Our laboratories dry heat-sensitive samples at reduced pressure and need a benchtop vacuum oven to stand beside pumps that they already own. We expect to need 400 a year.

1. Two removable levels, each for a tray of 190 x 250 mm, 60 mm high, loaded to 15.8 kg. With the levels out, it must take a vessel 200 mm wide, 200 mm high and 270 mm deep.
2. Samples are dried at up to 200 °C.
3. A pump of 50 l/min must bring it to 100 mbar absolute within 2 minutes. It must stand full vacuum while hot.
4. With the door shut, no more than 550 mm wide, 450 mm deep and 480 mm high, hose connections included, hoses and cord not. No more than 36 kg.
5. 115 V, from a detachable cord with an IEC C13 connector. The pump shares the circuit, so the oven may draw 6 A at most.
6. The pump hose has a 3/8 in bore and the purge gas hose a 1/4 in bore; both are pushed on and clamped. Each flow is set by hand and takes at least two turns from shut to fully open, so that powder is not blown about.
7. The user watches the samples through a window at least 190 mm square. If it breaks, no piece over 10 mm across may fly out through it at the user.
8. The door shuts with a push, opens with a one-handed pull of 70 N at most, and swings at least 160 degrees.
9. If pressure builds up inside, the oven must relieve it unaided below 5 kPa above atmosphere.
10. If the temperature control fails, something independent of it must stop the heating.
11. Air, nitrogen and solvent vapour meet the inside, which is wiped with alcohol. Nothing there may rust or flake.
12. The door seal is changed without tools, and the wiring is reached without undoing a vacuum joint.

---

**A square box under vacuum**

The vessel sets the chamber: 200 mm square by 270 mm deep, plus room for hands and a seal. I take 229 x 229 x 305 mm, which is 16 litres. A round shell would carry vacuum in thinner sheet, but to pass a 200 mm square it needs a bore of 283 mm. With the same surround, the oven would grow from 435 to 489 mm high, and the limit is 480.

So the walls are flat, and each sees 0.1 MPa. I size them for 200 °C. A plain 3 mm wall clamped across 229 mm would reach 0.101 × 229² / (2 × 3²) = 294 MPa, while 304 stainless yields at roughly 140 MPa when that hot. A 6 mm wall brings it to 74 MPa but adds about 8 kg of sheet. Two stiffening frames and two back ribs weigh about 2 kg. The finished oven is 32.5 kg with frames, so the thick shell would put it near 38.5 kg, over the 36 allowed.

I keep 3 mm and weld on two 5 mm frames. The longest span, from the rear frame to the back, is 124 mm: 0.101 × 124² / (2 × 3²) = 86 MPa. The 51 mm of wall ahead of the front frame hangs free and reaches about the same. On the back, two 5 x 25 mm ribs leave spans of 74 mm, at 31 MPa. How much wall helps each frame to resist bending is harder to say, so the first chamber gets a hot vacuum proof test.

The frames run down into narrow legs, so little heat reaches the base. Over their 259 mm spacing the feet of these legs move apart by up to 0.8 mm. The left ones are screwed fast; the right ones slide under disc springs, in 6.5 mm holes round M4 screws.

**A pane that finds its own seat**

Full vacuum presses the window home with 0.101 × 232² = 5.4 kN. Fixed in the door, the pane would drag hinges and latch along as the seal squashes. It would also need a door set true to the seal within a millimetre. I let it float instead. Its two holders slide on four rods, and four springs press it on the seal with about 7 N each. It can move 3 mm inward to its clips, and vacuum needs 1.2 mm. The load then goes through the silicone gasket into the chamber's rim and bypasses the door.

The gasket has a thin lip, which the springs alone can seal, and a round bead that takes the vacuum load. A 12 mm deep groove grips the rim, so the gasket pulls off by hand.

The pane is 12.7 mm tempered glass, 266 mm square: 0.287 × 0.101 × 232² / 12.7² = 9.7 MPa, while full tempering puts at least 69 MPa of compression into its faces. A 6 mm pane would run at 43 MPa, which leaves too little for scratches and for one hot face. In front goes a woven guard of 1.6 mm stainless wire at 8.47 mm pitch. Its openings are 6.9 mm, or 9.7 mm across the diagonal. A slim splinter could still pass endways, so a clear 3 mm polycarbonate sheet lies between mesh and door and laps the window's edge by 12 mm. Silicone holds it along the top only, which leaves it free to grow.

**A latch that gives way**

Vacuum does the sealing, so the latch only has to beat the pane's springs. A clamping latch would seal well but would also hold pressure in. I use a roller catch: a round-nosed strike on the cabinet passes between two sprung rollers on the door. At 21 N a roller it draws the door in with 2 × 21 × 4.2 / 6.8 = 26 N, against 14 N, the latch's half of the springs' 28 N.

Relief comes in two stages. At 28 N / (0.244 m)² = 0.5 kPa the pane starts to lift. It can back off 2.5 mm; the lip follows for 1.1 mm, and 1.4 mm opens all round. If that is not enough, the door goes. I estimate a pull of 20 to 30 N with the rollers greased and 60 N dry. Pressure acts at half the latch's distance from the hinge, so 60 N there corresponds to 120 N on the pane, on top of the springs' 28 N: 2.5 kPa.

**Heat without air**

With no air to carry heat, it must come through walls and shelves. Four 140 W mica heaters lie on the roof and under the floor. Stainless steel spreads heat poorly, so 1.5 mm aluminium braces clamp the heaters and reach over the side walls. Round this goes 20 mm of ceramic fibre board. At 200 °C it loses roughly 0.07 × 0.49 × 175 / 0.02 = 300 W, and the window's loss comes on top; 560 W leaves 260 W for that and for the legs, which the test at 200 °C has to confirm. The two shelves are folded from 1.5 mm aluminium and stacked. With 15.8 kg spread over it, one bends at 155 × 215 / 8 / (279 × 1.5² / 6) = 40 MPa. The alloy yields at roughly 75 MPa when at 200 °C, but it may creep under a long load.

The controller drives a solid-state relay from a thermocouple on the chamber wall. A separate limit control has its own thermocouple under a heater nut and its own contact in the supply, with manual reset.

**Where the controls go**

A bay above or below the chamber needs at least the gauge's 54 mm bezel and two 14 mm rims. That makes 406 + 82 = 488 mm, again too high. Beside the chamber, a bay 104 mm wide fits the 550 mm and keeps the wiring behind a partition. I put it on the hinge side, so that the latch side stays free.

The valves screw a coned stem off a soft PCTFE seat. With 1 mm pitch and 2.5 mm lift, they open in 2.5 turns to a 4 mm bore. Beaded stubs of 9.53 and 6.35 mm leave through the top for the hoses. Long bent legs in the 1/4 in lines take up the chamber's growth.

**Making and assembly**

At 400 a year I avoid press tools. Cabinet, door and chamber are laser-cut and folded; the chamber is two open channels, so that the punch can get out, TIG-welded and passivated. Valve pieces are turned, the strike and latch body milled, and the gasket compression-moulded. Glass, mesh, polycarbonate sheet, heaters, instruments, fittings and screws are bought.

The chamber is welded and leak-tested first, then gets heaters, sensors and insulation. It is screwed onto the base, and the wrap, partition and back close round it, with the bench brackets behind. The control bay is built on the bench, screwed to the partition and piped. Its wiring is finished through a hatch in the left side. Gasket, shelves and door come last, and the strike is set to the door.

**Against the brief**

The model that follows does not yet have the change called for under 12, nor the stronger hinges called for at the end, which holds up its release.

1. Trays and vessel: met for size; for the load, the hot shelves need a creep test. The lower tray stands on the upper shelf's feet and has 67 mm of height there, and the mouth is 223 mm square inside the gasket.
2. 200 °C: to be tested, as are sample temperature and the heat of the outer skin.
3. Pump-down: 16 / 50 × ln(1013 / 100) = 0.7 minutes before line losses; to be timed. Full vacuum: to be proof-tested hot, because of the frames; the sheet passes by calculation, and so does the glass under pressure alone. The stress from its one hot face has still to be worked out.
4. Size: met, 484 x 417 x 435 mm over latch, grip, screw heads, bench brackets and stubs. Mass: met, 32.5 kg.
5. Supply: met, C14 inlet and 4.9 A.
6. Hoses and turns: met, 2.5 turns.
7. Window: met, 218 mm square, though the guard's wires hide a third of it. Fragments through the window: the mesh stops wide pieces, at 9.7 mm of the 10 allowed. Slim splinters that would pass it endways are left to the polycarbonate sheet, so this is not shown yet: how hot that sheet gets has to be tested. A 10 mm gap round the door's edge can still let crumbs drop.
8. Door: 180 degrees, met. The push that shuts it and the pull are to be tested, and dry rollers come close to the limit.
9. Relief: 0.5 kPa for the pane and about 2.5 kPa for the door, to be tested.
10. Independent cut-out: met; its trip is tested on every oven.
11. Materials: met for rust and flaking, with stainless steel, bare aluminium, glass, silicone, FKM and PCTFE inside. Solvents: open, because FKM swells in ketones, and the silicone gasket in hydrocarbons such as toluene. The laboratories must tell us whether they dry with these; for ketones the O-rings must change to FFKM, for hydrocarbons the gasket to FKM, or to FFKM if they use both.
12. Seal: met. Wiring: met in the control bay. Missed for the sensor and heater leads on the chamber's left wall, because the insulation over them comes off only with the vacuum fittings undone. They must move to the right wall, where the board comes off once the wrap is off; their longer way round to the bay has still to be worked out.

Two weak spots remain. Standing free, the oven tips when the edge of the open door is pressed down with an estimated 60 N. So two brackets of 2 mm steel screw the back of the base to the bench; the price is two holes in the bench, to which the laboratories have yet to agree. If someone leans on the door with 300 N, the right bracket, 240 mm from the left feet, holds (300 - 60) × 380 / 240 = 380 N and bends at 380 × 9 / 40 = 86 MPa, where its steel yields at 140 MPa or more. The hinge leaves give first, at about 200 N, which spoils the door but keeps the oven on the bench. So the 2 mm frame leaves must become thicker, and the hinge be worked out again for 300 N. And the door, when fully open, needs about 280 mm of free bench to the left.

design.py (build123d, millimetres) builds the pieces and their assembly, and ends with product, the parts list, where each made piece names the folder of its shop programs. Its other words: bodies: what moves as one, the first standing still; joins: how the copies of a body hold; joints: a tree, each at 0 in the pose drawn; holds_by: the pair that keeps a setting, or hand, or load; stops: copies that meet at the end of a range; followers: pushed along until they touch; springs: their two ends; order: each copy with the way it comes from, and how far; show: about six seconds of the product at work; in_place: wound, tied or threaded where it sits; carries: the load of its use; yearly: how many are made in a year; spec: the ratings, loads, sizes and flows of such a product; aside: pushed off its place meanwhile; harnesses: wires and cables with their ends, holds and runs, cut to length. Part 1 of 3:

FILE: design.py
"""Benchtop vacuum oven of 16 litres, with a wire guard and a latch that lets go under pressure."""
from math import atan2, degrees, hypot, radians, sin, tan

from build123d import *


# Cabinet and control bay
SKIN, PLATE, FOIL, FILM = 1, 1.5, 0.5, 0.25
HALF, DEPTH, BOTTOM, TOP = 178, 356, 17, 406
INSIDE, REAR = HALF - SKIN, DEPTH - SKIN
FLANGE, SCREW_LINE = 20, 11
BAY_LEFT, BAY_BOTTOM, RIM, RECESS = -282, 32, 14, 20
PANEL_X, PANEL_Z, PANEL_H = (BAY_LEFT + RIM - HALF) / 2, (BAY_BOTTOM + TOP) / 2, 368
PANEL_LEFT, PANEL_RIGHT, PANEL_FLANGE = BAY_LEFT + SKIN - PANEL_X, -HALF - PANEL_X, 42
CLEAR_M3, CLEAR_M4, CLINCH_M3, CLINCH_M4, CLEAR_TAPPING, PILOT = 3.4, 4.5, 4.2, 5.4, 4.2, 2.6
FOOT_X, FOOT_PITCH, RAIL_PITCH, RAIL_W, SLIDING = -8, (304, 292), 272, 52, 6.5  # the feet stand toward hinges and bay
HATCH_Y, HATCH, COVER, CASE_TAB, CASE_TAB_L = (RECESS + DEPTH) / 2, (288, 332), (332, 344), 38, 156
BRACKET_PITCH, BRACKET_W, BRACKET_L, BRACKET_T, BRACKET_Z, BENCH_HOLE = 160, 60, 18, 2, 1, 5.5  # for 5 mm screws into the bench

# Chamber
AXIS_Z, MOUTH_Y, ROOM, ROOM_DEPTH = 228, -5, 229, 305
WALL, CORNER, SEAM, RING, FRAME_T, LEG_W, RIB_H, RIB_X = 3, 6, -60, 275, 5, 16, 25, 38
SHELL, STAND, LEG_X = ROOM + 2 * WALL, AXIS_Z - BOTTOM - 2 * SKIN, (RING - LEG_W) / 2
FRAME_YS, FRAME_PLAY, LAND_L, LAND_PLAY, TOE, TOE_SCREW = (46, 171), 0.8, 100, 0.1, 30, 20
GASKET_LIP, GASKET_GRIP, GASKET_FACE, BEAD, BEAD_TOP, LIP_TOP = 3, 12, 3, 5, 5.1, 6.1
SHELF_W, SHELF_L, SHELF_H, SHELF_T = 215, 279, 70, 1.5
HEATER_YS, HEATER_L, HEATER_W, HEATER_T, STUD_PITCH, STUD_L, BARE = (111, 238), 200, 110, 3, (130, 60), 10, 30
BOARD, BOARD_PLAY, TIE = 20, 2, 1
BOARD_Y, BOARD_L, BACK_BOARD = (REAR + PLATE) / 2, REAR - PLATE - 2 * BOARD_PLAY, RING - 2 * BOARD_PLAY

# Door
DOOR_Y, DOOR_W, DOOR_H, DOOR_D, WINDOW, WINDOW_R = -32, 353, 354, 22, 218, 22
GRIP_LIP, GRIP_ANGLE = 15, 45
GUARD, GUARD_OPENING, GUARD_RISE, GUARD_FLANGE, GUARD_T, GUARD_PITCH = 248, 228, 8, 11, 0.6, 90
WIRE, MESH_PITCH, WIRES = 1.6, 25.4 / 3, 29
SHIELD, SHIELD_T = 242, 3  # room to grow inside the guard frame
GLASS, GLASS_T, PAD, LAP = 266, 12.7, 1.5, 8
ROD_X, ROD_Y, ROD_D, PIN_D, FLOAT_IN, FLOAT_OUT = 143, 122, 7, 5, 2.5, 3
CARRIER_EYES, HOLDER_EYES = [(7.5, 5.5, 0), (5.5, 5.5, 0)], [(10, 6, 90)] * 2  # length, width and angle of each
CLIP_GROOVE, CLIP_T, CLIP_SLOT, CLIP_END = 4, 0.7, 0.8, 2  # DIN 6799 4
SPRING_L = DOOR_D + PAD - PLATE
ROD_L = SPRING_L + PLATE + FLOAT_OUT
LEAF_H, LEAF_T, LEAF_PITCH, KNUCKLE_BORE, HINGE_Y, HINGE_ZS, SETTING = 80, 2, 40, 5.2, -20, (272, 96), 3
CURL, KNUCKLE_PLAY, SWING, FRAME_LEAF_W = 290, 0.4, 180, 39
PIN_L = LEAF_H + KNUCKLE_PLAY
DOOR_LEAF = (2.5, 10, LEAF_H / 2)  # thickness, width, height; thicker, so that the door clears the frame leaf

# Latch
LATCH_W, LATCH_L, LATCH_H, LATCH_OFF, LATCH_R, EARS, EAR_T, EAR_PITCH = 21, 46, 18.5, -1.5, 2, 74, 2, 62
THROAT_W, THROAT_H, NOTCH_W, NOTCH_END, MOUTH_END = 14, 14, 5, 4, -6
ROLLER_D, ROLLER_Y, ROLLER_IN, ROLLER_OUT, AXLE_D, AXLE_L, SHOE_T = 9, 6.8, 0.5, 2.4, 3, 1.4, 1.2
POCKET_W, POCKET_L, ROLLER_POCKET_L, END_PLAY, SEAT_W, MILLED_R = 9.4, 43, 30, 0.2, 5, 2.2
NOSE_D, NOSE_X, NOSE_ANGLE, NOSE_TIP, NECK, STRIKE_H = 7, -4.2, 25, 2, 3.2, 10
STRIKE_X, STRIKE_L, STRIKE_W, STRIKE_T, STRIKE_Z = 10.5, 106, 45, 2, PLATE + (THROAT_H - STRIKE_H) / 2
AXLE_SLOT, AXLE_SLOTS = (AXLE_D + ROLLER_IN + ROLLER_OUT, AXLE_D + 0.2), list(GridLocations(0, 2 * ROLLER_Y + ROLLER_OUT - ROLLER_IN, 1, 2))
CATCH_SPRING_L = POCKET_L / 2 - ROLLER_Y - ROLLER_D / 2 - SHOE_T

# Valves and lines
VALVE_X, VALVE_Y, GAUGE_Y, GAUGE_D, DIAL_D, GAUGE_DEPTH, GAUGE_STEM, GAUGE_STUDS = 21, 134, 78, 50, 45, 26, 40, 36
PIPE8, PIPE8_DRILL, PIPE_PITCH, PIPE_GRIP = 9.73, 8.8, 0.907, 6  # ISO 7: bought R 1/8 ends, taped, in parallel Rp 1/8 ports
BODY_AF, BODY_L, BORE, BORE_L, SEAT, ORIFICE, SIDE_PORT = 24, 52, 8, 25, 35, 4, 29
SEAT_D, SEAT_T, SEAT_TIGHT, REAMER_SHORT, PORT_D, PORT_GRIP = 7, 3, 0.08, 0.5, 7, 5
BONNET_AF, BONNET_THREAD, BONNET_ROOT, BONNET_IN, BONNET_HEAD, GRIPPED = 17, 12, 10.6, 13, 4, SKIN + FILM
STEM_THREAD, SHANK, STEM_TOP, PISTON_END, SEAL_Z, SEAL_ROOT, SEAL_W, LIFT = 6, 4.5, 15, 23.5, 21, 5.6, 2, 2.5
RELIEF, TAPPED, DRILLED, LEAD_IN = 2, 9, 11, 0.5 / tan(radians(30))  # a 60 degree cone narrows by 1 in LEAD_IN
BONNET_TAPPED, BONNET_DRILLED = BONNET_IN + 1.5, BONNET_IN + 3
KNOB_Z, KNOB_H, KNOB_BORE_L, VENT_KNOB_D, CAP_D, SET_Z = 6.3, 12, 9, 24, 18, 3
VACUUM_KNOB_D, WHEEL_T, HUB_D, HUB_L = 40, 8, 18, 12  # the wheel stands out of the recess, in front of the vent knob
SLIP, SET_L, FLAT_Y, FLAT_Z = 0.05, 6, 1.7, 7
VENT_D, VACUUM_D, STUB_PROUD = 6.35, 9.53, 29  # for 1/4 and 3/8 in hose
STUB_FOOT = BODY_AF / 2 - PORT_GRIP
STUB_L = TOP + STUB_PROUD - PANEL_Z - VALVE_Y - STUB_FOOT
TUBE, TUBE_WALL, TUBE_R, ARM, SOCKET = 6.35, 1, 16, 27, 15  # 1/4 in tube and fittings
TUBE_BORE, TUBE_STOP = TUBE - 2 * TUBE_WALL, ARM - SOCKET
FITTING_X, PORTS = -235, [(75, 320), (255, 140)]  # y, z of vacuum and vent
PORT_L = -FITTING_X - TUBE_STOP - ROOM / 2

# Panel units: cut-out, depth and terminals
DIN, SWITCH_CUT, INLET_CUT, LAMP_CUT = (45, 45, 80), (11, 30, 20), (27, 31, 24), (10, 10, 24)  # DIN: 1/16 DIN
DIN_COLUMN, DIN_PITCH, DIN_CLAMP_H = 14, 7, 5  # two columns of four spring clamps: signals toward the partition, mains toward the hatch
DIN_CLAMPS = [(x, (1.5 - k) * DIN_PITCH) for x in (DIN_COLUMN, -DIN_COLUMN) for k in range(4)]
TAB, SMALL_TAB, TAB_L, TAB_GRIP, TAB_ROOT = (6.3, 0.8), (4.8, 0.8), 8, 6, 4  # DIN 46244; an angled tab starts TAB_ROOT above its foot
SWITCH_TABS, LAMP_TABS, INLET_TABS = [(0, 5.5), (0, -5.5)], [(0, 3), (0, -3)], [(8, 0), (-8, 0), (0, -9)]  # the inlet's: L, N and earth, as IEC 60320 has them
RELAY_H, RELAY_SCREWS, MOUNT_PITCH, MOUNT_T = 22, [(x, y) for y in (-22, 22) for x in (-14, 14)], 47.6, 3  # load 1, 2, input -, +
LUG_T, LUG_L, RING_T, WASHER_T, STUD_FLANGE, NUT_H = 1, 18, 0.8, 0.5, 0.8, 3.2
BUSHES, BUSH_H = [(0, 0), (0, 44)], 2.5  # each lead leaves its heater through a ceramic bush

# Wiring on the partition, as y and z: mains loom below the terminal block, heater leads above it, signals round both
LOOM_Z, BLOCK_Z, LEAD_Z, DRIVE_Z = 172, 218, 264, 320
REACH, LOOP_D = 9, 5.4  # from a stud to its tab, or to the loop of its P-clip, which grips a sleeved pair of leads
LEAD_YS = [y + STUD_PITCH[1] / 2 + REACH for y in HEATER_YS]
LEAD_WAYS, SENSOR_WAY, EARTH_WAY = [(y, LEAD_Z) for y in LEAD_YS], (90, 295), (280, 55)
GAP_X = -(SHELL + RING) / 4  # the hot leads run midway between chamber and insulation
GROMMET_HOLE, GROMMET_BORE = 16, 12  # an M4 ring passes
BOARD_HOLES = [(BOARD_Y - y, z - AXIS_Z, d) for ways, d in ((PORTS + [SENSOR_WAY], 8), (LEAD_WAYS, 16)) for y, z in ways]  # close round tubes and leads
WAYS, WAY_PITCH, BLOCK_W, BLOCK_H, BLOCK_FLOOR, BLOCK_ROWS = 12, 9.5, 22, 12, 6, 11
BRIDGED = [(1, 4), (5, 6), (7, 10), (11, 12)]  # ways, from the front: switched live, heaters' live, neutral, heaters' live
BLOCK_Y = sum(LEAD_YS) / 2 - 2 * WAY_PITCH  # the heaters' eight ways lie midway between their grommets
SADDLE_H, SADDLE_HOLE, LAID = 5, 4.8, 8  # the bundles lie LAID off the partition
TIES = {  # y, z and the bundle's angle from level
    "loom front": (BLOCK_Y - 60, LOOM_Z, 0), "loom middle": (BLOCK_Y + 2 * WAY_PITCH, LOOM_Z, 0), "loom rear": (BLOCK_Y + 80, LOOM_Z, 0), "loom drop": (300, 135, 90),
    "heaters 1": (LEAD_YS[0] + 28, LEAD_Z, 0), "heaters 2": (LEAD_YS[1] - 28, LEAD_Z, 0),
    "sensors": (SENSOR_WAY[0], LEAD_Z, 90), "limit sensor": (SENSOR_WAY[0], 135, 90), "drive front": (160, DRIVE_Z, 0), "drive rear": (280, DRIVE_Z, 0),
}

# Frames: z of each points out of the face that it lies on
FRONT, BACK, LEFT, RIGHT, DOWN = Rot(90, 0, 0), Rot(-90, 0, 0), Rot(90, -90, 0), Rot(90, 90, 0), Rot(180, 0, 0)
XP, XN, YP, YN, ZP, ZN = [1, 0, 0], [-1, 0, 0], [0, 1, 0], [0, -1, 0], [0, 0, 1], [0, 0, -1]
TURNS = [Rot(0, 0, 0), Rot(0, 0, 180)]
CHAMBER = Pos(0, MOUTH_Y, AXIS_Z) * FRONT
DOOR = Pos(0, DOOR_Y, AXIS_Z) * FRONT
FRONT_PLATE = Pos(0, 0, (BOTTOM + TOP) / 2) * FRONT
LATCH = Pos(HALF, -19, AXIS_Z) * RIGHT
FACE = Pos(PANEL_X, RECESS, PANEL_Z) * FRONT
PANEL, REAR_PANEL = FACE * Pos(0, 0, -FILM), Pos(PANEL_X, DEPTH, PANEL_Z) * BACK
VALVES = [FACE * Pos(x, VALVE_Y, -GRIPPED) for x in (VALVE_X, -VALVE_X)]
STUBS = [v * Pos(0, STUB_FOOT, -SIDE_PORT) * BACK for v in VALVES]
GAUGE, CONTROLLER, LIMIT = (FACE * Pos(0, y) for y in (GAUGE_Y, -2, -125))
SWITCH, LAMP = (FACE * Pos(x, -65) for x in (-14, 14))
INLET = REAR_PANEL * Pos(0, 146)
SINK, BLOCK = REAR_PANEL * Pos(-14, -26, -SKIN) * DOWN, Pos(-HALF, BLOCK_Y, BLOCK_Z) * LEFT
RELAY, SIDE = SINK * Pos(0, 0, PLATE), Pos(BAY_LEFT, HATCH_Y, PANEL_Z) * LEFT
ELBOW, TEE = (Pos(FITTING_X, *port) for port in PORTS)
*CONNECTORS, GAUGE_CONNECTOR = (p * Pos(0, 0, -depth) * DOWN for p, depth in zip((*VALVES, GAUGE), (BODY_L, BODY_L, GAUGE_STEM)))
# Vacuum, vent and gauge line: two fittings and the y of the run between; long legs take up the chamber's growth
LINES = [(ELBOW * BACK, CONNECTORS[0], 230), (TEE * BACK, CONNECTORS[1], 313), (GAUGE_CONNECTOR, TEE * FRONT, 185)]
BRACES = [Pos(0, y, AXIS_Z) * Rot(0, turn, 0) for y in HEATER_YS for turn in (0, 180)]
HEATERS = [brace * Pos(0, 0, SHELL / 2) for brace in BRACES]  # on the roof and under the floor
SENSOR_STUD = Pos(-SHELL / 2, HEATER_YS[0], AXIS_Z) * LEFT * Rot(0, 0, 90)  # on bare wall between the shelves
WALL_STUDS = [Pos(-SHELL / 2, y - REACH, AXIS_Z) * LEFT * Rot(0, 0, 90) for y in LEAD_YS]  # their clips hold the floor heaters' leads off the braces
EARTHS = {  # panel, stud and the way that each ring on it points, two at most; the inlet's has a stud to itself, and the two covers a tab
    "chamber": ("Chamber back-1", Pos(-85, MOUTH_Y + ROOM_DEPTH + WALL, LEAD_Z) * BACK, [XN]),
    "base left": ("Base-1", Pos(-60, 300, BOTTOM + SKIN), [XP, XN]),
    "base right": ("Base-1", Pos(60, 300, BOTTOM + SKIN), [XP]),
    "wrap": ("Wrap-1", Pos(INSIDE, 300, 55) * LEFT, [YN]),
    "back": ("Back panel-1", Pos(0, REAR, 55) * FRONT * Rot(0, 0, 90), []),
    "feed": ("Partition-1", Pos(-HALF, EARTH_WAY[0], 100) * LEFT, [YP, ZN]),
    "bay": ("Partition-1", Pos(-HALF, DEPTH / 2, 90) * LEFT, [YP, YN]),
    "grommet": ("Partition-1", Pos(-HALF, 295, BLOCK_Z) * LEFT, [ZP]),
    "panel": ("Control panel-1", PANEL * Pos(0, -165, -SKIN) * DOWN, [XP]),
    "inlet": ("Rear panel-1", REAR_PANEL * Pos(-34, 146, -SKIN) * DOWN, [ZP]),
    "rear": ("Rear panel-1", REAR_PANEL * Pos(15, 85, -SKIN) * DOWN, [ZN]),
    "case": ("Control case-1", Pos(-225, DEPTH / 2, BAY_BOTTOM + SKIN), [YP, XN]),
    "cover": ("Service cover-1", Pos(BAY_LEFT, 220, 110) * RIGHT * Rot(0, 0, 90), []),
}
GROMMETS = [Pos(-HALF, y, z) * LEFT for y, z in (*LEAD_WAYS, SENSOR_WAY, EARTH_WAY)]
SADDLES = [Pos(-HALF, y, z) * LEFT * Rot(0, 0, angle) for y, z, angle in TIES.values()]
HINGES = [Pos(-INSIDE - LEAF_T - KNUCKLE_BORE / 2, HINGE_Y, z) for z in HINGE_ZS]
LEAVES = [h * Rot(0, 0, 90) * DOWN for h in HINGES]
RODS = [DOOR * Pos(0, 0, -PLATE) * p * DOWN for p in GridLocations(2 * ROD_X, 2 * ROD_Y, 2, 2)]

# Screw places: each is the face under the head
LEAF_HOLES = [Pos(SCREW_LINE - HINGE_Y, KNUCKLE_BORE / 2, s * LEAF_PITCH / 2) * FRONT for s in (1, -1)]
HINGE_SCREWS = [leaf * p for leaf in LEAVES for p in LEAF_HOLES]
GUARD_HOLES = [side * p for side in PolarLocations(GUARD / 2 + 6, 4) for p in GridLocations(0, GUARD_PITCH, 1, 3)]
GUARD_SCREWS = [DOOR * Pos(0, 0, GUARD_T) * p for p in GUARD_HOLES]
EAR_HOLES = list(GridLocations(0, EAR_PITCH, 1, 2))
LATCH_SCREWS = [LATCH * Pos(0, 0, PLATE + EAR_T) * p for p in EAR_HOLES]
STRIKE_HOLES = [Pos(80, 0) * p for p in GridLocations(25, 18, 2, 2)]
STRIKE_SCREWS = [LATCH * Pos(0, 0, STRIKE_T) * p for p in STRIKE_HOLES]
FEET = [Pos(FOOT_X, DEPTH / 2, BOTTOM) * p * DOWN for p in GridLocations(*FOOT_PITCH, 2, 2)]
RAILS = [Pos(FOOT_X, 0) * p for p in GridLocations(RAIL_PITCH, 0, 2, 1)]
BRACKETS = list(GridLocations(BRACKET_PITCH, 0, 2, 1))
BRACKET_HOLES = [Pos(x, DEPTH + BRACKET_T, BOTTOM + SCREW_LINE) * BACK for x in (-15, 15)]
BRACKET_SCREWS = [bracket * p for bracket in BRACKETS for p in BRACKET_HOLES]
# The left toes are screwed fast; the right ones slide under disc springs as the chamber grows
FIXED_TOES, SLIDING_TOES = ([Pos(x, y + TOE_SCREW, BOTTOM) * DOWN for y in FRAME_YS] for x in (-LEG_X, LEG_X))
BACK_SCREWS = [Pos(x, DEPTH, z) * BACK for xs, zs in [((SCREW_LINE - HALF, HALF - SCREW_LINE), (61, 211, 361)), ((0,), (BOTTOM + SCREW_LINE, TOP - SCREW_LINE))]
               for x in xs for z in zs]
SIDE_SCREWS = [Pos(-HALF, y, z) * LEFT for y in (80, 276) for z in (BOTTOM + SCREW_LINE, TOP - SCREW_LINE)]
WRAP_SCREWS = [Pos(HALF - SCREW_LINE, y, BOTTOM - SKIN) * DOWN for y in (30, 178, 326)]
FRONT_SCREWS = [Pos(HALF - SCREW_LINE, -SKIN, AXIS_Z) * FRONT, *[Pos(-HALF, SCREW_LINE, z) * LEFT for z in (160, 210, 380)]]
PANEL_HOLES = [Pos(PANEL_RIGHT - SKIN, y, -32) * Rot(0, -90, 0) for y in (-158, 38, 112)]
CASE_HOLES, COVER_HOLES = ([Pos(PANEL_LEFT - out, s * y, -SCREW_LINE) * Rot(0, -90, 0) for s in (-1, 1)] for out, y in ((SKIN, 177), (2 * SKIN, 120)))
PANEL_SCREWS, CASE_SCREWS, HATCH_SCREWS = ([f * p for f in (PANEL, REAR_PANEL) for p in holes] for holes in (PANEL_HOLES, CASE_HOLES, COVER_HOLES))
TAB_SCREWS = [Pos(-HALF - SKIN, DEPTH / 2, PANEL_Z) * LEFT * p for p in GridLocations(120, 316, 2, 2)]
MOUNT_HOLES, GAUGE_HOLES = list(GridLocations(0, MOUNT_PITCH, 1, 2)), list(GridLocations(GAUGE_STUDS, 0, 2, 1))
HEATER_HOLES = list(GridLocations(*STUD_PITCH, 2, 2))
HEATER_STUDS = [h * p for h in HEATERS for p in HEATER_HOLES]
MOUNTS = [SINK * p for p in MOUNT_HOLES]
BLOCK_HOLES = list(GridLocations((WAYS + 2.5) * WAY_PITCH, 0, 2, 1))
BLOCK_MOUNTS = [BLOCK * p for p in BLOCK_HOLES]
CUT = Mode.SUBTRACT


# Features that the pieces share
def fold(plane, path, start, end, t=SKIN, r=None):
    """Folded sheet from start to end across the plane; the metal lies to the left of the path."""
    corners, way = [Vector(p) for p in path], sum(plane.z_dir)
    left = [(b - a).normalized().rotate(Axis.Z, 90) for a, b in zip(corners, corners[1:])]
    middle = [p + (m + n) * (t / 2 / (1 + m.dot(n))) for p, m, n in zip(corners, left[:1] + left, left + left[-1:])]
    with BuildSketch(plane.offset(way * start)) as section:
        with BuildLine():
            FilletPolyline(*middle, radius=(r or t) + t / 2)
        trace(line_width=t)
    extrude(section.sketch, end - start, dir=plane.z_dir * way)


def pan(w, h, depth, t):
    """A face on z = 0 with four flanges behind it."""
    for plane, a, b in ((Plane.XZ, w / 2, h / 2), (Plane.YZ, h / 2, w / 2)):
        fold(plane, [(a, -depth), (a, 0), (-a, 0), (-a, -depth)], 2 * t - b, b - 2 * t, t)
    with GridLocations(0, h - t, 1, 2):  # the flanges run on to close the corners
        slab(w, t, -depth, -2 * t)
    with GridLocations(w - t, 0, 2, 1):
        slab(t, h - 2 * t - 0.6, -depth, -2 * t)


def slab(w, h, z0, z1, r=0, mode=Mode.ADD):
    with BuildSketch(Plane.XY.offset(z0)) as outline:
        RectangleRounded(w, h, r) if r else Rectangle(w, h)
    add(extrude(outline.sketch, z1 - z0, mode=Mode.PRIVATE), mode=mode)


def boss(d, z0, z1, mode=Mode.ADD):
    with Locations((0, 0, (z0 + z1) / 2)):
        Cylinder(d / 2, abs(z1 - z0), mode=mode)


def hexagon(flats, z0, z1, mode=Mode.ADD):
    with BuildSketch(Plane.XY.offset(z0)) as outline:
        RegularPolygon(flats / 2, 6, major_radius=False)
    add(extrude(outline.sketch, z1 - z0, mode=Mode.PRIVATE), mode=mode)


def turned(*steps, mode=Mode.ADD):
    """A revolved profile of (diameter, z) steps."""
    with BuildSketch(Plane.XZ) as profile:
        Polygon((0, steps[0][1]), *[(d / 2, z) for d, z in steps], (0, steps[-1][1]), align=None)
    revolve(profile.sketch, Axis.Z, mode=mode)


def pierce(places, d, frame=Pos()):
    """Holes through the sheet at these places, for a piece that stands at frame."""
    with Locations(*[frame.inverse() * p for p in places]):
        boss(d, -9, 2, CUT)


# Cabinet
def make_wrap():
    with BuildPart() as wrap:
        fold(Plane.XZ, [(HALF - FLANGE, BOTTOM - SKIN), (HALF, BOTTOM - SKIN), (HALF, TOP), (2 * SKIN - INSIDE, TOP)], 0, REAR - 2 * SKIN)
        fold(Plane.XZ, [(0, TOP), (-INSIDE, TOP), (-INSIDE, TOP - FLANGE + 2)], FLANGE + 1, REAR - 2 * SKIN)
        fold(Plane.YZ, [(REAR, TOP - FLANGE), (REAR, TOP), (0, TOP)], FLANGE - INSIDE, INSIDE - FLANGE)
        fold(Plane.XY, [(HALF, 0), (HALF, REAR), (HALF - FLANGE, REAR)], BOTTOM + SKIN, TOP - 2 * SKIN)
        with Locations((HALF, 0, AXIS_Z)):  # a tab under the strike plate holds the front plate
            Box(2 * SKIN, 2 * SKIN, 2 * FLANGE + 2 * SKIN, mode=CUT)
        fold(Plane.XY, [(HALF - FLANGE, -SKIN), (HALF, -SKIN), (HALF, FLANGE)], AXIS_Z - FLANGE, AXIS_Z + FLANGE)
        pierce(BACK_SCREWS + SIDE_SCREWS, PILOT)
        pierce(WRAP_SCREWS + FRONT_SCREWS, CLEAR_TAPPING)
        pierce(STRIKE_SCREWS, CLINCH_M4)
    return wrap.part


def make_base():
    with BuildPart() as base:
        with Locations((0, REAR / 2 - SKIN)):
            slab(2 * INSIDE - 4 * SKIN, REAR - 2 * SKIN, BOTTOM, BOTTOM + SKIN)
        fold(Plane.XZ, [(-INSIDE, BOTTOM + FLANGE), (-INSIDE, BOTTOM), (INSIDE, BOTTOM), (INSIDE, BOTTOM + FLANGE)], FLANGE + 1, REAR - 2 * SKIN)
        fold(Plane.YZ, [(0, BOTTOM), (REAR, BOTTOM), (REAR, BOTTOM + FLANGE)], FLANGE - INSIDE, INSIDE - FLANGE)
        pierce(BACK_SCREWS + SIDE_SCREWS + WRAP_SCREWS, PILOT)
        pierce(FEET + FIXED_TOES, CLEAR_M4)
        pierce(BRACKET_SCREWS, CLINCH_M4)
        pierce(SLIDING_TOES, SLIDING)
    return base.part


def make_rail():  # carries the chamber's legs to the feet
    x, z = RAIL_W / 2, BOTTOM + SKIN
    with BuildPart() as rail:
        fold(Plane.XZ, [(-x, z + FLANGE), (-x, z), (x, z), (x, z + FLANGE)], FLANGE + 2, DEPTH - FLANGE - 2)
        for side in RAILS:
            pierce(FEET, CLINCH_M4, side)
            pierce(FIXED_TOES, CLEAR_M4, side)
            pierce(SLIDING_TOES, SLIDING, side)
    return rail.part


def make_front_plate():
    with BuildPart() as front:
        pan(2 * INSIDE, TOP - BOTTOM - 2 * SKIN, FLANGE, PLATE)
        gap = GASKET_LIP + 1  # round the chamber's mouth
        with Locations((0, AXIS_Z - FRONT_PLATE.position.Z)):
            slab(SHELL + 2 * gap, SHELL + 2 * gap, -PLATE, 0, CORNER + WALL + gap, CUT)
        pierce(HINGE_SCREWS, CLINCH_M4, FRONT_PLATE)
        pierce(FRONT_SCREWS, PILOT + 0.2, FRONT_PLATE)
    return front.part


def make_partition():
    with BuildPart() as partition:
        fold(Plane.XY, [(FLANGE - HALF, REAR), (-HALF, REAR), (-HALF, 0)], BOTTOM, TOP)
        pierce(BACK_SCREWS + PANEL_SCREWS + TAB_SCREWS, PILOT)
        pierce(SIDE_SCREWS + FRONT_SCREWS, CLEAR_TAPPING)
        pierce([Pos(-HALF, y, z) * LEFT for y, z in PORTS], 18)  # the fittings' nuts pass
        pierce(GROMMETS, GROMMET_HOLE)
        pierce(SADDLES, SADDLE_HOLE)
        pierce(BLOCK_MOUNTS, CLINCH_M4)
        with Locations(*[(-HALF, 0, h.position.Z) for h in HINGES]):
            Box(2 * SKIN, 2 * FLANGE, LEAF_H + SETTING + 1, mode=CUT)
    return partition.part


def make_back_panel():
    with BuildPart() as back:
        with Locations((0, REAR + SKIN / 2)):
            slab(2 * HALF, SKIN, BOTTOM, TOP)
        fillet(back.edges().filter_by(Axis.Y), 2)
        pierce(BACK_SCREWS, CLEAR_TAPPING)
        pierce(BRACKET_SCREWS, CLEAR_M4)
    return back.part


def make_bench_bracket():  # hangs just clear of the bench until it is screwed down
    with BuildPart() as bracket:
        fold(Plane.YZ, [(DEPTH, BOTTOM + FLANGE), (DEPTH, BRACKET_Z), (DEPTH + BRACKET_L, BRACKET_Z)], -BRACKET_W / 2, BRACKET_W / 2, BRACKET_T)
        fillet(bracket.edges().filter_by(Axis.Y).group_by(Axis.Z)[-1] + bracket.edges().filter_by(Axis.Z).group_by(Axis.Y)[-1], 3)
        pierce(BRACKET_HOLES, CLEAR_M4)
        pierce([Pos(0, DEPTH + 10, BRACKET_Z + BRACKET_T)], BENCH_HOLE)
    return bracket.part


# Control bay
def make_control_case():
    relief = 2.5 * SKIN
    with BuildPart() as case:
        fold(Plane.XZ, [(-HALF, TOP), (BAY_LEFT, TOP), (BAY_LEFT, BAY_BOTTOM), (-HALF, BAY_BOTTOM)], 2 * SKIN, DEPTH)
        fold(Plane.XY, [(BAY_LEFT, DEPTH), (BAY_LEFT, 0), (BAY_LEFT + RIM, 0)], BAY_BOTTOM + relief, TOP - relief)
        for path in ([(DEPTH, TOP), (0, TOP), (0, TOP - RIM)], [(0, BAY_BOTTOM + RIM), (0, BAY_BOTTOM), (DEPTH, BAY_BOTTOM)]):
            fold(Plane.YZ, path, BAY_LEFT + relief, -HALF)
        with Locations(Pos(BAY_LEFT, 0, TOP) * Rot(0, 135, 0), Pos(BAY_LEFT, 0, BAY_BOTTOM) * Rot(0, 45, 0)):  # mitres, left open by 0.4
            slab(0.4, 2 * SKIN, 0, 2 * RIM, mode=CUT)
        with Locations((-HALF, DEPTH / 2, PANEL_Z)):  # two tabs carry top and floor on the partition
            Box(2 * relief, CASE_TAB_L + 2 * SKIN, TOP, mode=CUT)
        for path in ([(-HALF, TOP - CASE_TAB), (-HALF, TOP), (PANEL_X, TOP)], [(PANEL_X, BAY_BOTTOM), (-HALF, BAY_BOTTOM), (-HALF, BAY_BOTTOM + CASE_TAB)]):
            fold(Plane.XZ, path, (DEPTH - CASE_TAB_L) / 2, (DEPTH + CASE_TAB_L) / 2)
        with Locations(SIDE):  # hatch to the wiring and the fittings
            slab(*HATCH, -SKIN, 0, 3, CUT)
        for stub, (_, stock, _) in zip(STUBS, (VACUUM_STUB, VENT_STUB)):
            pierce([Pos(stub.position.X, stub.position.Y, TOP)], stock + 1)
        pierce(CASE_SCREWS + HATCH_SCREWS + TAB_SCREWS, CLEAR_TAPPING)
    return case.part


def make_service_cover():
    with BuildPart() as cover:
        slab(*COVER, 0, SKIN, 3)
        with Locations((0, -140)), GridLocations(80, 10, 3, 3):  # air inlet
            slab(60, 4, 0, SKIN, 1.5, CUT)
        pierce(HATCH_SCREWS, CLEAR_TAPPING, SIDE)
    return cover.part


def make_rim_liner():
    x, z = -HALF - PANEL_X, TOP - RIM - PANEL_Z
    with BuildPart() as liner:
        fold(Plane.XZ, [(x, -z), (-x, -z), (-x, z), (x, z)], SKIN, RECESS)
    return liner.part


def bay_channel():
    """The channel that closes either end of the control bay."""
    fold(Plane.XZ, [(PANEL_RIGHT, -PANEL_FLANGE), (PANEL_RIGHT, 0), (PANEL_LEFT, 0), (PANEL_LEFT, -FLANGE)], -PANEL_H / 2, PANEL_H / 2)
    pierce(PANEL_HOLES, CLEAR_TAPPING)
    pierce(CASE_HOLES + COVER_HOLES, PILOT)


def instrument_holes(valve_hole, clear=0):
    pierce(VALVES, valve_hole, FACE)
    pierce([GAUGE], GAUGE_D + 0.5, FACE)
    pierce([LAMP], LAMP_CUT[0] + clear, FACE)
    for place, (w, h, _) in ((CONTROLLER, DIN), (LIMIT, DIN), (SWITCH, SWITCH_CUT)):
        with Locations(FACE.inverse() * place):
            slab(w + clear, h + clear, -SKIN, 0, mode=CUT)


def make_control_panel():
    with BuildPart() as panel:
        bay_channel()
        instrument_holes(BONNET_THREAD + 0.4)
    return panel.part


def make_overlay():
    with BuildPart() as overlay:
        with Locations((0, 6)):
            slab(78, 326, -FILM, 0, 12)
        instrument_holes(BONNET_AF + 3.5, 1.2)
    return overlay.part


def make_rear_panel():
    with BuildPart() as panel:
        bay_channel()
        pierce(MOUNTS, CLEAR_M4, REAR_PANEL)
        with Locations(REAR_PANEL.inverse() * INLET):
            slab(*INLET_CUT[:2], -SKIN, 0, mode=CUT)
        with Locations((-6, -125)), GridLocations(0, 10, 1, 8):  # vents
            slab(60, 4, -SKIN, 0, 1.5, CUT)
    return panel.part


def make_heat_sink():  # under the relay, with heat paste
    x, fin, length = 36, 40, 110
    with BuildPart() as sink:
        fold(Plane.XZ, [(-x, fin), (-x, 0), (x, 0), (x, fin)], -length / 2, length / 2, PLATE)
        pierce(MOUNT_HOLES, CLEAR_M4)
    return sink.part


def make_gauge_bracket():
    x, z = GAUGE_D / 2 + 6, -GAUGE_DEPTH - PLATE
    with BuildPart() as bracket:
        fold(Plane.XZ, [(-x, -GRIPPED), (-x, z), (x, z), (x, -GRIPPED)], -12, 12, PLATE)
        boss(15, z, 0, CUT)
        with Locations(*GAUGE_HOLES):
            Hole(CLEAR_M4 / 2)
    return bracket.part


# Chamber
def make_channel(side):
    """Roof (1) or floor (-1) of the chamber, with the walls as far as the seam."""
    a = side * SHELL / 2
    with BuildPart() as channel:
        fold(Plane.XY, [(a, SEAM), (a, a), (-a, a), (-a, SEAM)], -ROOM_DEPTH, 0, WALL, CORNER)
        pierce([Pos(-SHELL / 2, y, z) * LEFT for y, z in PORTS], 6.5, CHAMBER)
    return channel.part


def make_chamber_back():
    with BuildPart() as back:
        slab(SHELL, SHELL, -WALL, 0, CORNER + WALL)
    return back.part


def make_back_rib():
    with BuildPart() as rib:
        Box(FRAME_T, RIB_H, SHELL)
    return rib.part


def make_chamber_frame():  # stiffens the walls and stands on two narrow legs
    with BuildPart() as frame:
        slab(RING, RING, -FRAME_T, 0, 20)
        for x in (-LEG_X, LEG_X):
            fold(Plane.YZ, [(-SHELL / 2, 0), (-STAND, 0), (-STAND, -TOE)], x - LEG_W / 2, x + LEG_W / 2, FRAME_T, 6)
            pierce([Pos(x, -STAND, -TOE_SCREW) * FRONT], 4)
        slab(SHELL + 2 * FRAME_PLAY, SHELL + 2 * FRAME_PLAY, -FRAME_T, 0, CORNER + WALL - 1, CUT)  # room for the shell's stiff corners
        with PolarLocations(SHELL / 2 + LAND_PLAY + WALL / 2, 4):  # lands, where its walls can spring in
            slab(WALL, LAND_L, -FRAME_T, 0)
    return frame.part


def make_gasket():
    """70 Shore A: a thin lip seals under the springs alone; full vacuum then squeezes the bead by about a quarter."""
    with BuildPart() as gasket:
        with BuildSketch(mode=Mode.PRIVATE) as rim:
            RectangleRounded(ROOM + WALL, ROOM + WALL, CORNER + WALL / 2)
        with BuildSketch(Plane.XZ), Locations(((ROOM + WALL) / 2, 0)):
            with Locations((0, (GASKET_FACE - GASKET_GRIP) / 2)):
                RectangleRounded(WALL + 2 * GASKET_LIP, GASKET_FACE + GASKET_GRIP, 1)
            with Locations((0, BEAD_TOP - BEAD / 2)):
                Circle(BEAD / 2)
            Polygon((3.4, 2), (4.5, 2), (6.4, LIP_TOP), (5.9, LIP_TOP), align=None)
            Rectangle(WALL - 0.6, GASKET_GRIP, align=(Align.CENTER, Align.MAX), mode=CUT)
        sweep(path=rim.wire())
    return gasket.part


def make_shelf():
    x, foot = SHELF_W / 2, 22
    with BuildPart() as shelf:
        fold(Plane.XZ, [(x - foot, 0), (x, 0), (x, SHELF_H), (-x, SHELF_H), (-x, 0), (foot - x, 0)], -SHELF_L / 2, SHELF_L / 2, SHELF_T)
        with BuildSketch(Plane.YZ), Locations((0, SHELF_H / 2)), GridLocations(130, 0, 2, 1):
            RectangleRounded(100, 30, 6)
        extrude(amount=x, both=True, mode=CUT)
    return shelf.part


def make_heater_brace():  # clamps a heater; its legs warm the side walls across a narrow gap
    x, z = SHELL / 2 + PLATE + 0.3, SHELL / 2 + HEATER_T + PLATE
    with BuildPart() as brace:
        fold(Plane.XZ, [(x, BARE / 2), (x, z), (-x, z), (-x, BARE / 2)], -HEATER_W / 2, HEATER_W / 2, PLATE)
        pierce(over(HEATER_HOLES, z), CLEAR_M4 + 0.5)
        pierce([Pos(*bush, z) for bush in BUSHES], 12)
        for side, (port_y, port_z), y in zip((-1, 1), PORTS, HEATER_YS):
            with Locations((side * x, port_y - y)):
                slab(2 * PLATE, 12, 0, abs(port_z - AXIS_Z) + 6, mode=CUT)
    return brace.part


def make_board(width, length=BOARD_L):  # insulation
    with BuildPart() as board:
        slab(length, width, 0, BOARD)
    return board.part


def make_left_board():
    with BuildPart() as board:
        add(make_board(RING))
        for x, y, d in BOARD_HOLES:
            with Locations((x, y)):
                Hole(d / 2)
    return board.part


def make_bottom_board():
    with BuildPart() as board:
        add(make_board(RING + 2 * BOARD))
        with Locations(*[(y + TOE / 2 - BOARD_Y, x) for y in FRAME_YS for x in (-LEG_X, LEG_X)]):
            slab(TOE + BOARD_PLAY, LEG_W + BOARD_PLAY, 0, BOARD, mode=CUT)
    return board.part


def make_port_tube():
    with BuildPart() as tube:
        boss(TUBE, 0, PORT_L)
        Hole(TUBE_BORE / 2)
    return tube.part


# Door
def make_door():
    with BuildPart() as door:
        pan(DOOR_W, DOOR_H, DOOR_D, PLATE)
        slab(WINDOW, WINDOW, -PLATE, 0, WINDOW_R, CUT)
        pierce(GUARD_SCREWS + LATCH_SCREWS, CLINCH_M3, DOOR)
    return door.part


def make_grip():
    tip = Vector(HALF, 0) + Vector(0, GRIP_LIP).rotate(Axis.Z, GRIP_ANGLE)
    with BuildPart() as grip:
        fold(Plane.XZ, [(HALF, -DOOR_D), (HALF, 0), tip], -DOOR_H / 2, DOOR_H / 2, PLATE)
        fillet(grip.faces().sort_by(Axis.Z)[-1].edges().sort_by(SortBy.LENGTH)[:2], 8)
        pierce(LATCH_SCREWS, CLEAR_M3, DOOR)
    return grip.part


def make_nameplate():
    with BuildPart() as plate:
        slab(101, 25, 0, FOIL, 1)
    return plate.part


def make_guard_frame():
    a, b = GUARD / 2, GUARD / 2 + GUARD_FLANGE
    with BuildPart() as guard:
        for plane in (Plane.XZ, Plane.YZ):
            fold(plane, [(b, GUARD_T), (a, GUARD_T), (a, GUARD_RISE), (-a, GUARD_RISE), (-a, GUARD_T), (-b, GUARD_T)], 2 * GUARD_T - a, a - 2 * GUARD_T, GUARD_T)
        slab(GUARD_OPENING, GUARD_OPENING, 0, GUARD_RISE, 1, CUT)
        pierce(GUARD_HOLES, CLEAR_M3)
    return guard.part


def make_glass_holder(eyes):  # origin in the middle of the pane's edge
    """The lower one carries the pane by a hole and a slot; the upper one's upright slots take up the pane's height."""
    web, side = PAD + PLATE, GLASS_T / 2 + PAD + PLATE
    ear, eye = 18, ROD_Y - GLASS / 2
    with BuildPart() as holder:
        fold(Plane.YZ, [(-LAP, -side), (web, -side), (web, side), (-LAP, side)], -GLASS / 2, GLASS / 2, PLATE)
        fold(Plane.YZ, [(-LAP, -side), (web, -side), (web, side - 2 * PLATE)], -ROD_X - ear / 2, ROD_X + ear / 2, PLATE)
        with Locations((-ROD_X, eye), (ROD_X, eye)):
            slab(ear, ear, -side, PLATE - side, 4)
        with BuildSketch(Plane.XY.offset(-side)) as slots:
            for x, slot in zip((-ROD_X, ROD_X), eyes):
                with Locations((x, eye)):
                    SlotOverall(*slot)
        extrude(slots.sketch, PLATE, mode=CUT)
    return holder.part


def make_glass_pad():
    with BuildPart() as pad:
        with BuildSketch(Plane.YZ):
            with Locations(((PAD - LAP) / 2, 0)):
                Rectangle(LAP + PAD, GLASS_T + 2 * PAD)
            Rectangle(LAP, GLASS_T, align=(Align.MAX, Align.CENTER), mode=CUT)
        extrude(amount=GLASS / 2, both=True)
    return pad.part


def clip_end(z):
    """The end of a pin, with the groove of an E-clip from z on."""
    return [(PIN_D, z), (CLIP_GROOVE, z), (CLIP_GROOVE, z + CLIP_SLOT), (PIN_D, z + CLIP_SLOT), (PIN_D, z + CLIP_END - 0.4), (PIN_D - 0.8, z + CLIP_END)]


def make_guide_stud():
    with BuildPart() as stud:
        turned((ROD_D, 0), (ROD_D, SPRING_L - FLOAT_IN), (PIN_D, SPRING_L - FLOAT_IN), *clip_end(ROD_L))
    return stud.part


def make_spring(outer, wire, length):
    with BuildPart() as spring:
        boss(outer, 0, length)
        Hole(outer / 2 - wire)
    return spring.part


GLASS_SPRING, CATCH_SPRING = (10, 0.9, SPRING_L), (9, 0.9, CATCH_SPRING_L)  # outside, wire, fitted length


def make_leaf(t, width, height, notch=None):  # origin in the middle of the hinge pin
    outside = KNUCKLE_BORE / 2 + t
    with BuildPart() as leaf:
        with BuildSketch(Plane.XZ.offset(-outside)) as flap:
            Rectangle(width, height, align=(Align.MIN, Align.CENTER))
            fillet(flap.vertices().group_by(Axis.X)[-1], 3)
            if notch:
                with Locations((0, -KNUCKLE_PLAY / 2)):
                    Rectangle(*notch, align=(Align.MIN, Align.CENTER), mode=CUT)
        extrude(amount=t)
        revolve(leaf.faces().group_by(Axis.X)[0], Axis.Z, CURL)
    return leaf.part


def make_frame_leaf():
    _, width, height = DOOR_LEAF
    with BuildPart() as leaf:
        add(make_leaf(LEAF_T, FRAME_LEAF_W, LEAF_H, (width + 3, height + KNUCKLE_PLAY)))
        with BuildSketch(*LEAF_HOLES):
            SlotOverall(CLEAR_M4 + SETTING, CLEAR_M4, rotation=90)  # to set the door's height
        extrude(amount=-LEAF_T, mode=CUT)
    return leaf.part


def make_hinge_pin():
    with BuildPart() as pin:
        turned((PIN_D, 0), *clip_end(PIN_L / 2))
        mirror(about=Plane.XY)
    return pin.part


# Latch
def axle_slots(z0, z1):
    """The slots that guide the two rollers and end their travel."""
    with BuildSketch(Plane.XY.offset(z0)) as slots, Locations(*AXLE_SLOTS):
        SlotOverall(*AXLE_SLOT, rotation=90)
    extrude(slots.sketch, z1 - z0, mode=CUT)


def make_latch_body():
    with BuildPart() as body:
        with Locations((LATCH_OFF, 0)):
            slab(LATCH_W, LATCH_L, 0, LATCH_H, LATCH_R + 1)
            fillet(body.edges().group_by(Axis.Z)[-1], LATCH_R)
            slab(LATCH_W, EARS, 0, EAR_T, LATCH_R)
            slab(LATCH_W, THROAT_W, 0, THROAT_H, mode=CUT)
        for end, width in ((MOUTH_END, THROAT_W), (NOTCH_END, NOTCH_W)):
            with Locations((end - LATCH_W / 2, 0)):
                slab(LATCH_W, width, THROAT_H, LATCH_H, MILLED_R, CUT)
        slab(POCKET_W, ROLLER_POCKET_L, 0, THROAT_H, MILLED_R + 1, CUT)
        slab(POCKET_W, POCKET_L, 0, POCKET_W, mode=CUT)
        with GridLocations(0, POCKET_L - SEAT_W, 1, 2):  # flat seats for the springs
            slab(POCKET_W + SEAT_W, SEAT_W, 0, POCKET_W, MILLED_R, CUT)
        axle_slots(THROAT_H, THROAT_H + PLATE)
        pierce(EAR_HOLES, CLEAR_M3)
    return body.part


def make_latch_base():
    with BuildPart() as base:
        with Locations((LATCH_OFF, 0)):
            slab(LATCH_W, EARS, 0, PLATE, LATCH_R)
        axle_slots(0, PLATE)
        pierce(EAR_HOLES, CLEAR_M3)
    return base.part


def make_roller():
    with BuildPart() as roller:
        boss(ROLLER_D, END_PLAY, THROAT_H - END_PLAY)
        boss(AXLE_D, END_PLAY - AXLE_L, THROAT_H - END_PLAY + AXLE_L)
    return roller.part


def make_shoe():  # between spring and roller; axles and strike are greased
    with BuildPart() as shoe:
        turned((6, -3), (6.8, -2.5), (6.8, 0), (ROLLER_D, 0), (ROLLER_D, SHOE_T))
    return shoe.part


def make_strike():  # a slender lead-in spreads the rollers, and the round back of the nose holds them
    x, y, _ = Vector(0, NOSE_D / 2).rotate(Axis.Z, NOSE_ANGLE)
    with BuildPart() as strike:
        with BuildSketch() as spear:
            with BuildLine(Pos(NOSE_X, 0)):
                FilletPolyline((x, y), (-NOSE_D / 2 / sin(radians(NOSE_ANGLE)), 0), (x, -y), radius=NOSE_TIP)
                ThreePointArc((x, -y), (NOSE_D / 2, 0), (x, y))
            make_face()
            with Locations((NOSE_X, 0)):
                Rectangle(20, NECK, align=(Align.MIN, Align.CENTER))
            fillet(spear.vertices().group_by(Axis.X)[-2], 2.6)
        extrude(amount=STRIKE_H)
    return strike.part


def make_strike_plate():  # its flange carries the strike in a slot, and stops the door behind the latch
    with BuildPart() as plate:
        fold(Plane.XZ, [(STRIKE_X, PLATE + LATCH_H), (STRIKE_X, 0), (STRIKE_X + STRIKE_L, 0)], -STRIKE_W / 2, STRIKE_W / 2, STRIKE_T)
        fillet(plate.edges().filter_by(Axis.X).group_by(Axis.Z)[-1] + plate.edges().filter_by(Axis.Z).group_by(Axis.X)[-1], 3)
        with Locations((STRIKE_X, 0)):
            slab(6 * STRIKE_T, NECK + 0.2, 0, STRIKE_Z + STRIKE_H, mode=CUT)
        with Locations(*STRIKE_HOLES):  # to set its height and the door's pull on the gasket
            slab(CLEAR_M4 + SETTING, CLEAR_M4 + 1, 0, STRIKE_T, CLEAR_M4 / 2, CUT)
    return plate.part


# Valves and lines
def make_valve_body():
    floor = -SEAT - SEAT_T
    with BuildPart() as body:
        hexagon(BODY_AF, -BODY_L, 0)
        turned((BONNET_THREAD, 0), (BONNET_THREAD, -BONNET_TAPPED), (11, -BONNET_TAPPED), (11, -BONNET_DRILLED),
               (BORE + 1, -BONNET_DRILLED), (BORE, -BONNET_DRILLED - LEAD_IN),
               (BORE, -BORE_L), (BORE - 0.2, -BORE_L), (BORE - 0.2, -SEAT), (SEAT_D, -SEAT), (SEAT_D, floor + REAMER_SHORT),
               (SEAT_D - 0.2, floor + REAMER_SHORT), (SEAT_D - 0.2, floor), (ORIFICE, floor), (ORIFICE, DRILLED - BODY_L),
               (PIPE8_DRILL, DRILLED - BODY_L), (PIPE8_DRILL, TAPPED - BODY_L), (PIPE8, TAPPED - BODY_L), (PIPE8, -BODY_L), mode=CUT)
        with Locations(Pos(0, 0, -SIDE_PORT) * BACK):
            boss(PORT_D, 0, BODY_AF / 2, CUT)
    return body.part


def make_valve_seat():  # soft, so that the needle beds in all round
    with BuildPart() as seat:
        turned((SEAT_D + SEAT_TIGHT, 0), (SEAT_D + SEAT_TIGHT, SEAT_T - 1), (SEAT_D - 0.6, SEAT_T))
        Hole(ORIFICE / 2)
    return seat.part


def make_bonnet():  # centres the valve in the panel and clamps it at 8 N m, with thread lock
    with BuildPart() as bonnet:
        hexagon(BONNET_AF, SKIN, SKIN + BONNET_HEAD)
        turned((BONNET_THREAD, SKIN), (BONNET_THREAD, 0), (BONNET_ROOT, 0), (BONNET_ROOT, -RELIEF), (BONNET_THREAD, -RELIEF),
               (BONNET_THREAD, 0.7 - BONNET_IN), (BONNET_ROOT, -BONNET_IN))
        Hole(STEM_THREAD / 2)
    return bonnet.part


def make_stem():  # from bar aged to H1150
    shoulder, piston, needle = -BONNET_IN - LIFT, BORE - 0.1, ORIFICE + 1
    with BuildPart() as stem:
        turned((SHANK - SLIP - 0.6, STEM_TOP), (SHANK - SLIP, STEM_TOP - 0.3), (SHANK - SLIP, KNOB_Z), (STEM_THREAD, KNOB_Z - 0.8),
               (STEM_THREAD, shoulder + RELIEF), (SHANK, shoulder + RELIEF), (SHANK, shoulder), (piston, shoulder), (piston, -PISTON_END),
               (needle, -PISTON_END), (needle, LEAD_IN - SEAT), (ORIFICE - 2, -SEAT - 2 * LEAD_IN))
        boss(piston, -SEAL_Z - SEAL_W / 2, -SEAL_Z + SEAL_W / 2, CUT)
        boss(SEAL_ROOT, shoulder, -PISTON_END)
        with Locations((0, FLAT_Y + SHANK / 2)):  # flat for the set screw
            slab(SHANK, SHANK, FLAT_Z, STEM_TOP, mode=CUT)
    return stem.part


def knob_bore():
    boss(SHANK, 0, KNOB_BORE_L, CUT)
    with Locations(Pos(0, 0, SET_Z) * BACK):
        boss(3, 0, VENT_KNOB_D, CUT)


def make_vacuum_knob():  # its rim is finely knurled
    with BuildPart() as knob:
        boss(VACUUM_KNOB_D, HUB_L, HUB_L + WHEEL_T)
        fillet(knob.edges().sort_by(Axis.Z)[-1], 1.5)
        chamfer(knob.edges().sort_by(Axis.Z)[0], 0.5)
        boss(HUB_D, 0, HUB_L)
        knob_bore()
    return knob.part


def make_vent_knob():  # its rim is finely knurled
    with BuildPart() as knob:
        boss(VENT_KNOB_D, 0, KNOB_H)
        fillet(knob.edges().sort_by(Axis.Z)[-1], 1.5)
        chamfer(knob.edges().sort_by(Axis.Z)[0], 0.5)
        boss(CAP_D, KNOB_H - FOIL, KNOB_H, CUT)
        knob_bore()
    return knob.part


def make_knob_cap():
    with BuildPart() as cap:
        boss(CAP_D - 0.4, KNOB_H - FOIL, KNOB_H)
    return cap.part

def make_stub(hose, stock, bore):
    """A beaded hose stub, welded into its valve; it keeps the size of its stock as far as the case, which aims and steadies it."""
    spigot, neck, bead = PORT_D - 0.1, STUB_L - STUB_PROUD, hose + 0.9
    with BuildPart() as stub:
        turned((spigot - 0.6, 0), (spigot, 0.3), (spigot, PORT_GRIP), (stock, PORT_GRIP), (stock, neck - 0.5), (hose, neck),
               (hose, STUB_L - 4), (bead, STUB_L - 2.5), (bead, STUB_L - 1), (hose - 0.4, STUB_L))
        Hole(bore / 2)
    return stub.part


VACUUM_STUB, VENT_STUB = (VACUUM_D, 11, 5), (VENT_D, 8, 4)


def line_run(k):
    """A line of two bends: its place, its width and its two legs; the last is negative if it leads on, not back."""
    *fittings, far = LINES[k]
    start, end = ((p * Pos(0, 0, TUBE_STOP)).position for p in fittings)
    dx, _, dz = end - start
    return Pos(start) * Rot(0, -degrees(atan2(dz, dx)), 0), hypot(dx, dz), far - start.Y, far - end.Y


def make_line(k):
    _, width, first, last = line_run(k)
    with BuildPart() as line:
        with BuildLine():
            FilletPolyline((0, 0), (0, first), (width, first), (width, first - last), radius=TUBE_R)
        with BuildSketch(Plane.XZ):
            Circle(TUBE / 2)
            Circle(TUBE_BORE / 2, mode=CUT)
        sweep()
    return line.part


# Bought parts
def make_screw(d, length, head, height):
    with BuildPart() as screw:
        boss(head, 0, height)
        fillet(screw.edges().sort_by(Axis.Z)[-1], height / 2)
        boss(d, -length, 0)
        with PolarLocations(0, 2, angular_range=180):
            slab(head / 2, d / 5, height / 3, height, mode=CUT)
    return screw.part


def make_hinge_bolt():
    with BuildPart() as bolt:
        hexagon(7, 0, 2.8)
        boss(4, -6, 0)
    return bolt.part


def make_set_screw():
    with BuildPart() as screw:
        boss(3, -SET_L, 0)
        hexagon(1.5, -2, 0, CUT)
    return screw.part


def make_nut():
    with BuildPart() as nut:
        hexagon(7, 0, NUT_H)
        Hole(2)
    return nut.part


def make_clinch_nut(d, shank, outside, height):
    with BuildPart() as nut:
        turned((shank, -0.9), (shank, 0), (outside, 0), (outside, height))
        Hole(d / 2)
    return nut.part


def make_weld_stud():
    with BuildPart() as stud:
        turned((9, 0), (9, STUD_FLANGE), (4, STUD_FLANGE), (4, STUD_L))
    return stud.part


def make_clip():
    with BuildPart() as clip:
        boss(9, 0, CLIP_T)
        Hole(CLIP_GROOVE / 2)
        with Locations((3, 0)):
            slab(6, 3.3, 0, CLIP_T, mode=CUT)
    return clip.part


def make_o_ring():
    with BuildPart() as ring:
        Torus(3.5, 0.75)
    return ring.part


def make_foot():
    with BuildPart() as foot:
        turned((4, -8), (4, 0), (25, 0), (20, BOTTOM))
    return foot.part


def make_grommet():
    with BuildPart() as grommet:
        turned((20, 2), (20, 0), (GROMMET_HOLE, 0), (GROMMET_HOLE, -SKIN), (18, -SKIN), (15, -SKIN - 3))
        Hole(GROMMET_BORE / 2)
    return grommet.part


def make_glass():
    with BuildPart() as glass:
        slab(GLASS, GLASS, -GLASS_T / 2, GLASS_T / 2, 3)
    return glass.part


def make_splinter_shield():
    with BuildPart() as shield:
        slab(SHIELD, SHIELD, 0, SHIELD_T, 3)
    return shield.part


def make_mesh():
    """Plain weave: every wire is crimped over and under those that it crosses."""
    stations = [(k - WIRES // 2) * MESH_PITCH for k in range(WIRES)]
    with BuildPart() as wire:  # round wire as a hexagon
        for k, x in enumerate(stations):
            with BuildSketch(Plane.YZ.offset(x)), Locations((0, (-1) ** k * WIRE / 2)):
                RegularPolygon(WIRE / 2, 6, major_radius=False)
        loft(ruled=True)
    return Compound([Rot(0, 0, 90 * way) * Pos(0, y) * Rot(180 * (k + way), 0, 0) * wire.part.solid() for way in (0, 1) for k, y in enumerate(stations)])


def make_tie_wire():  # round wire as a square
    with BuildPart() as wire:
        slab(RING + 2 * (BOARD + TIE), RING + 2 * (BOARD + TIE), 0, TIE, TIE)
        slab(RING + 2 * BOARD, RING + 2 * BOARD, 0, TIE, mode=CUT)
    return wire.part


def tube_arm():
    """One end of a compression fitting, with its nut."""
    boss(10, 0, ARM)
    hexagon(14.3, ARM - 12, ARM)
    boss(TUBE, TUBE_STOP, ARM, CUT)


def make_connector():
    with BuildPart() as connector:
        tube_arm()
        boss(PIPE8, -PIPE_GRIP, 3)
        hexagon(12.7, 3, 9)
        Hole(TUBE_BORE / 2)
    return connector.part


def make_gauge_connector():
    with BuildPart() as connector:
        tube_arm()
        hexagon(14.3, -PIPE_GRIP, 9)
        boss(PIPE8, -PIPE_GRIP, TAPPED - PIPE_GRIP, CUT)
        Hole(TUBE_BORE / 2)
    return connector.part


def make_union(*arms):
    with BuildPart() as fitting:
        Box(13, 13, 13)
        with Locations(*arms):
            tube_arm()
            boss(TUBE_BORE, -2, ARM, CUT)
    return fitting.part


def make_gauge():
    with BuildPart() as gauge:
        boss(GAUGE_D + 4, 0, 7)
        fillet(gauge.edges().sort_by(Axis.Z)[-1], 4)
        turned((GAUGE_D, 0), (GAUGE_D, -GAUGE_DEPTH), (PIPE8, -GAUGE_DEPTH), (PIPE8, -GAUGE_STEM))
        boss(DIAL_D, 0, 7, CUT)
        with Locations(*GAUGE_HOLES):
            boss(4, -GAUGE_DEPTH - 7, -GAUGE_DEPTH)
    return gauge.part


def make_gauge_dial():
    with BuildPart() as dial:
        boss(DIAL_D, 0, 2)
        Hole(1)
        with PolarLocations(18, 16, -45, 270, endpoint=True):
            slab(5, 0.8, 1.6, 2, mode=CUT)
    return dial.part
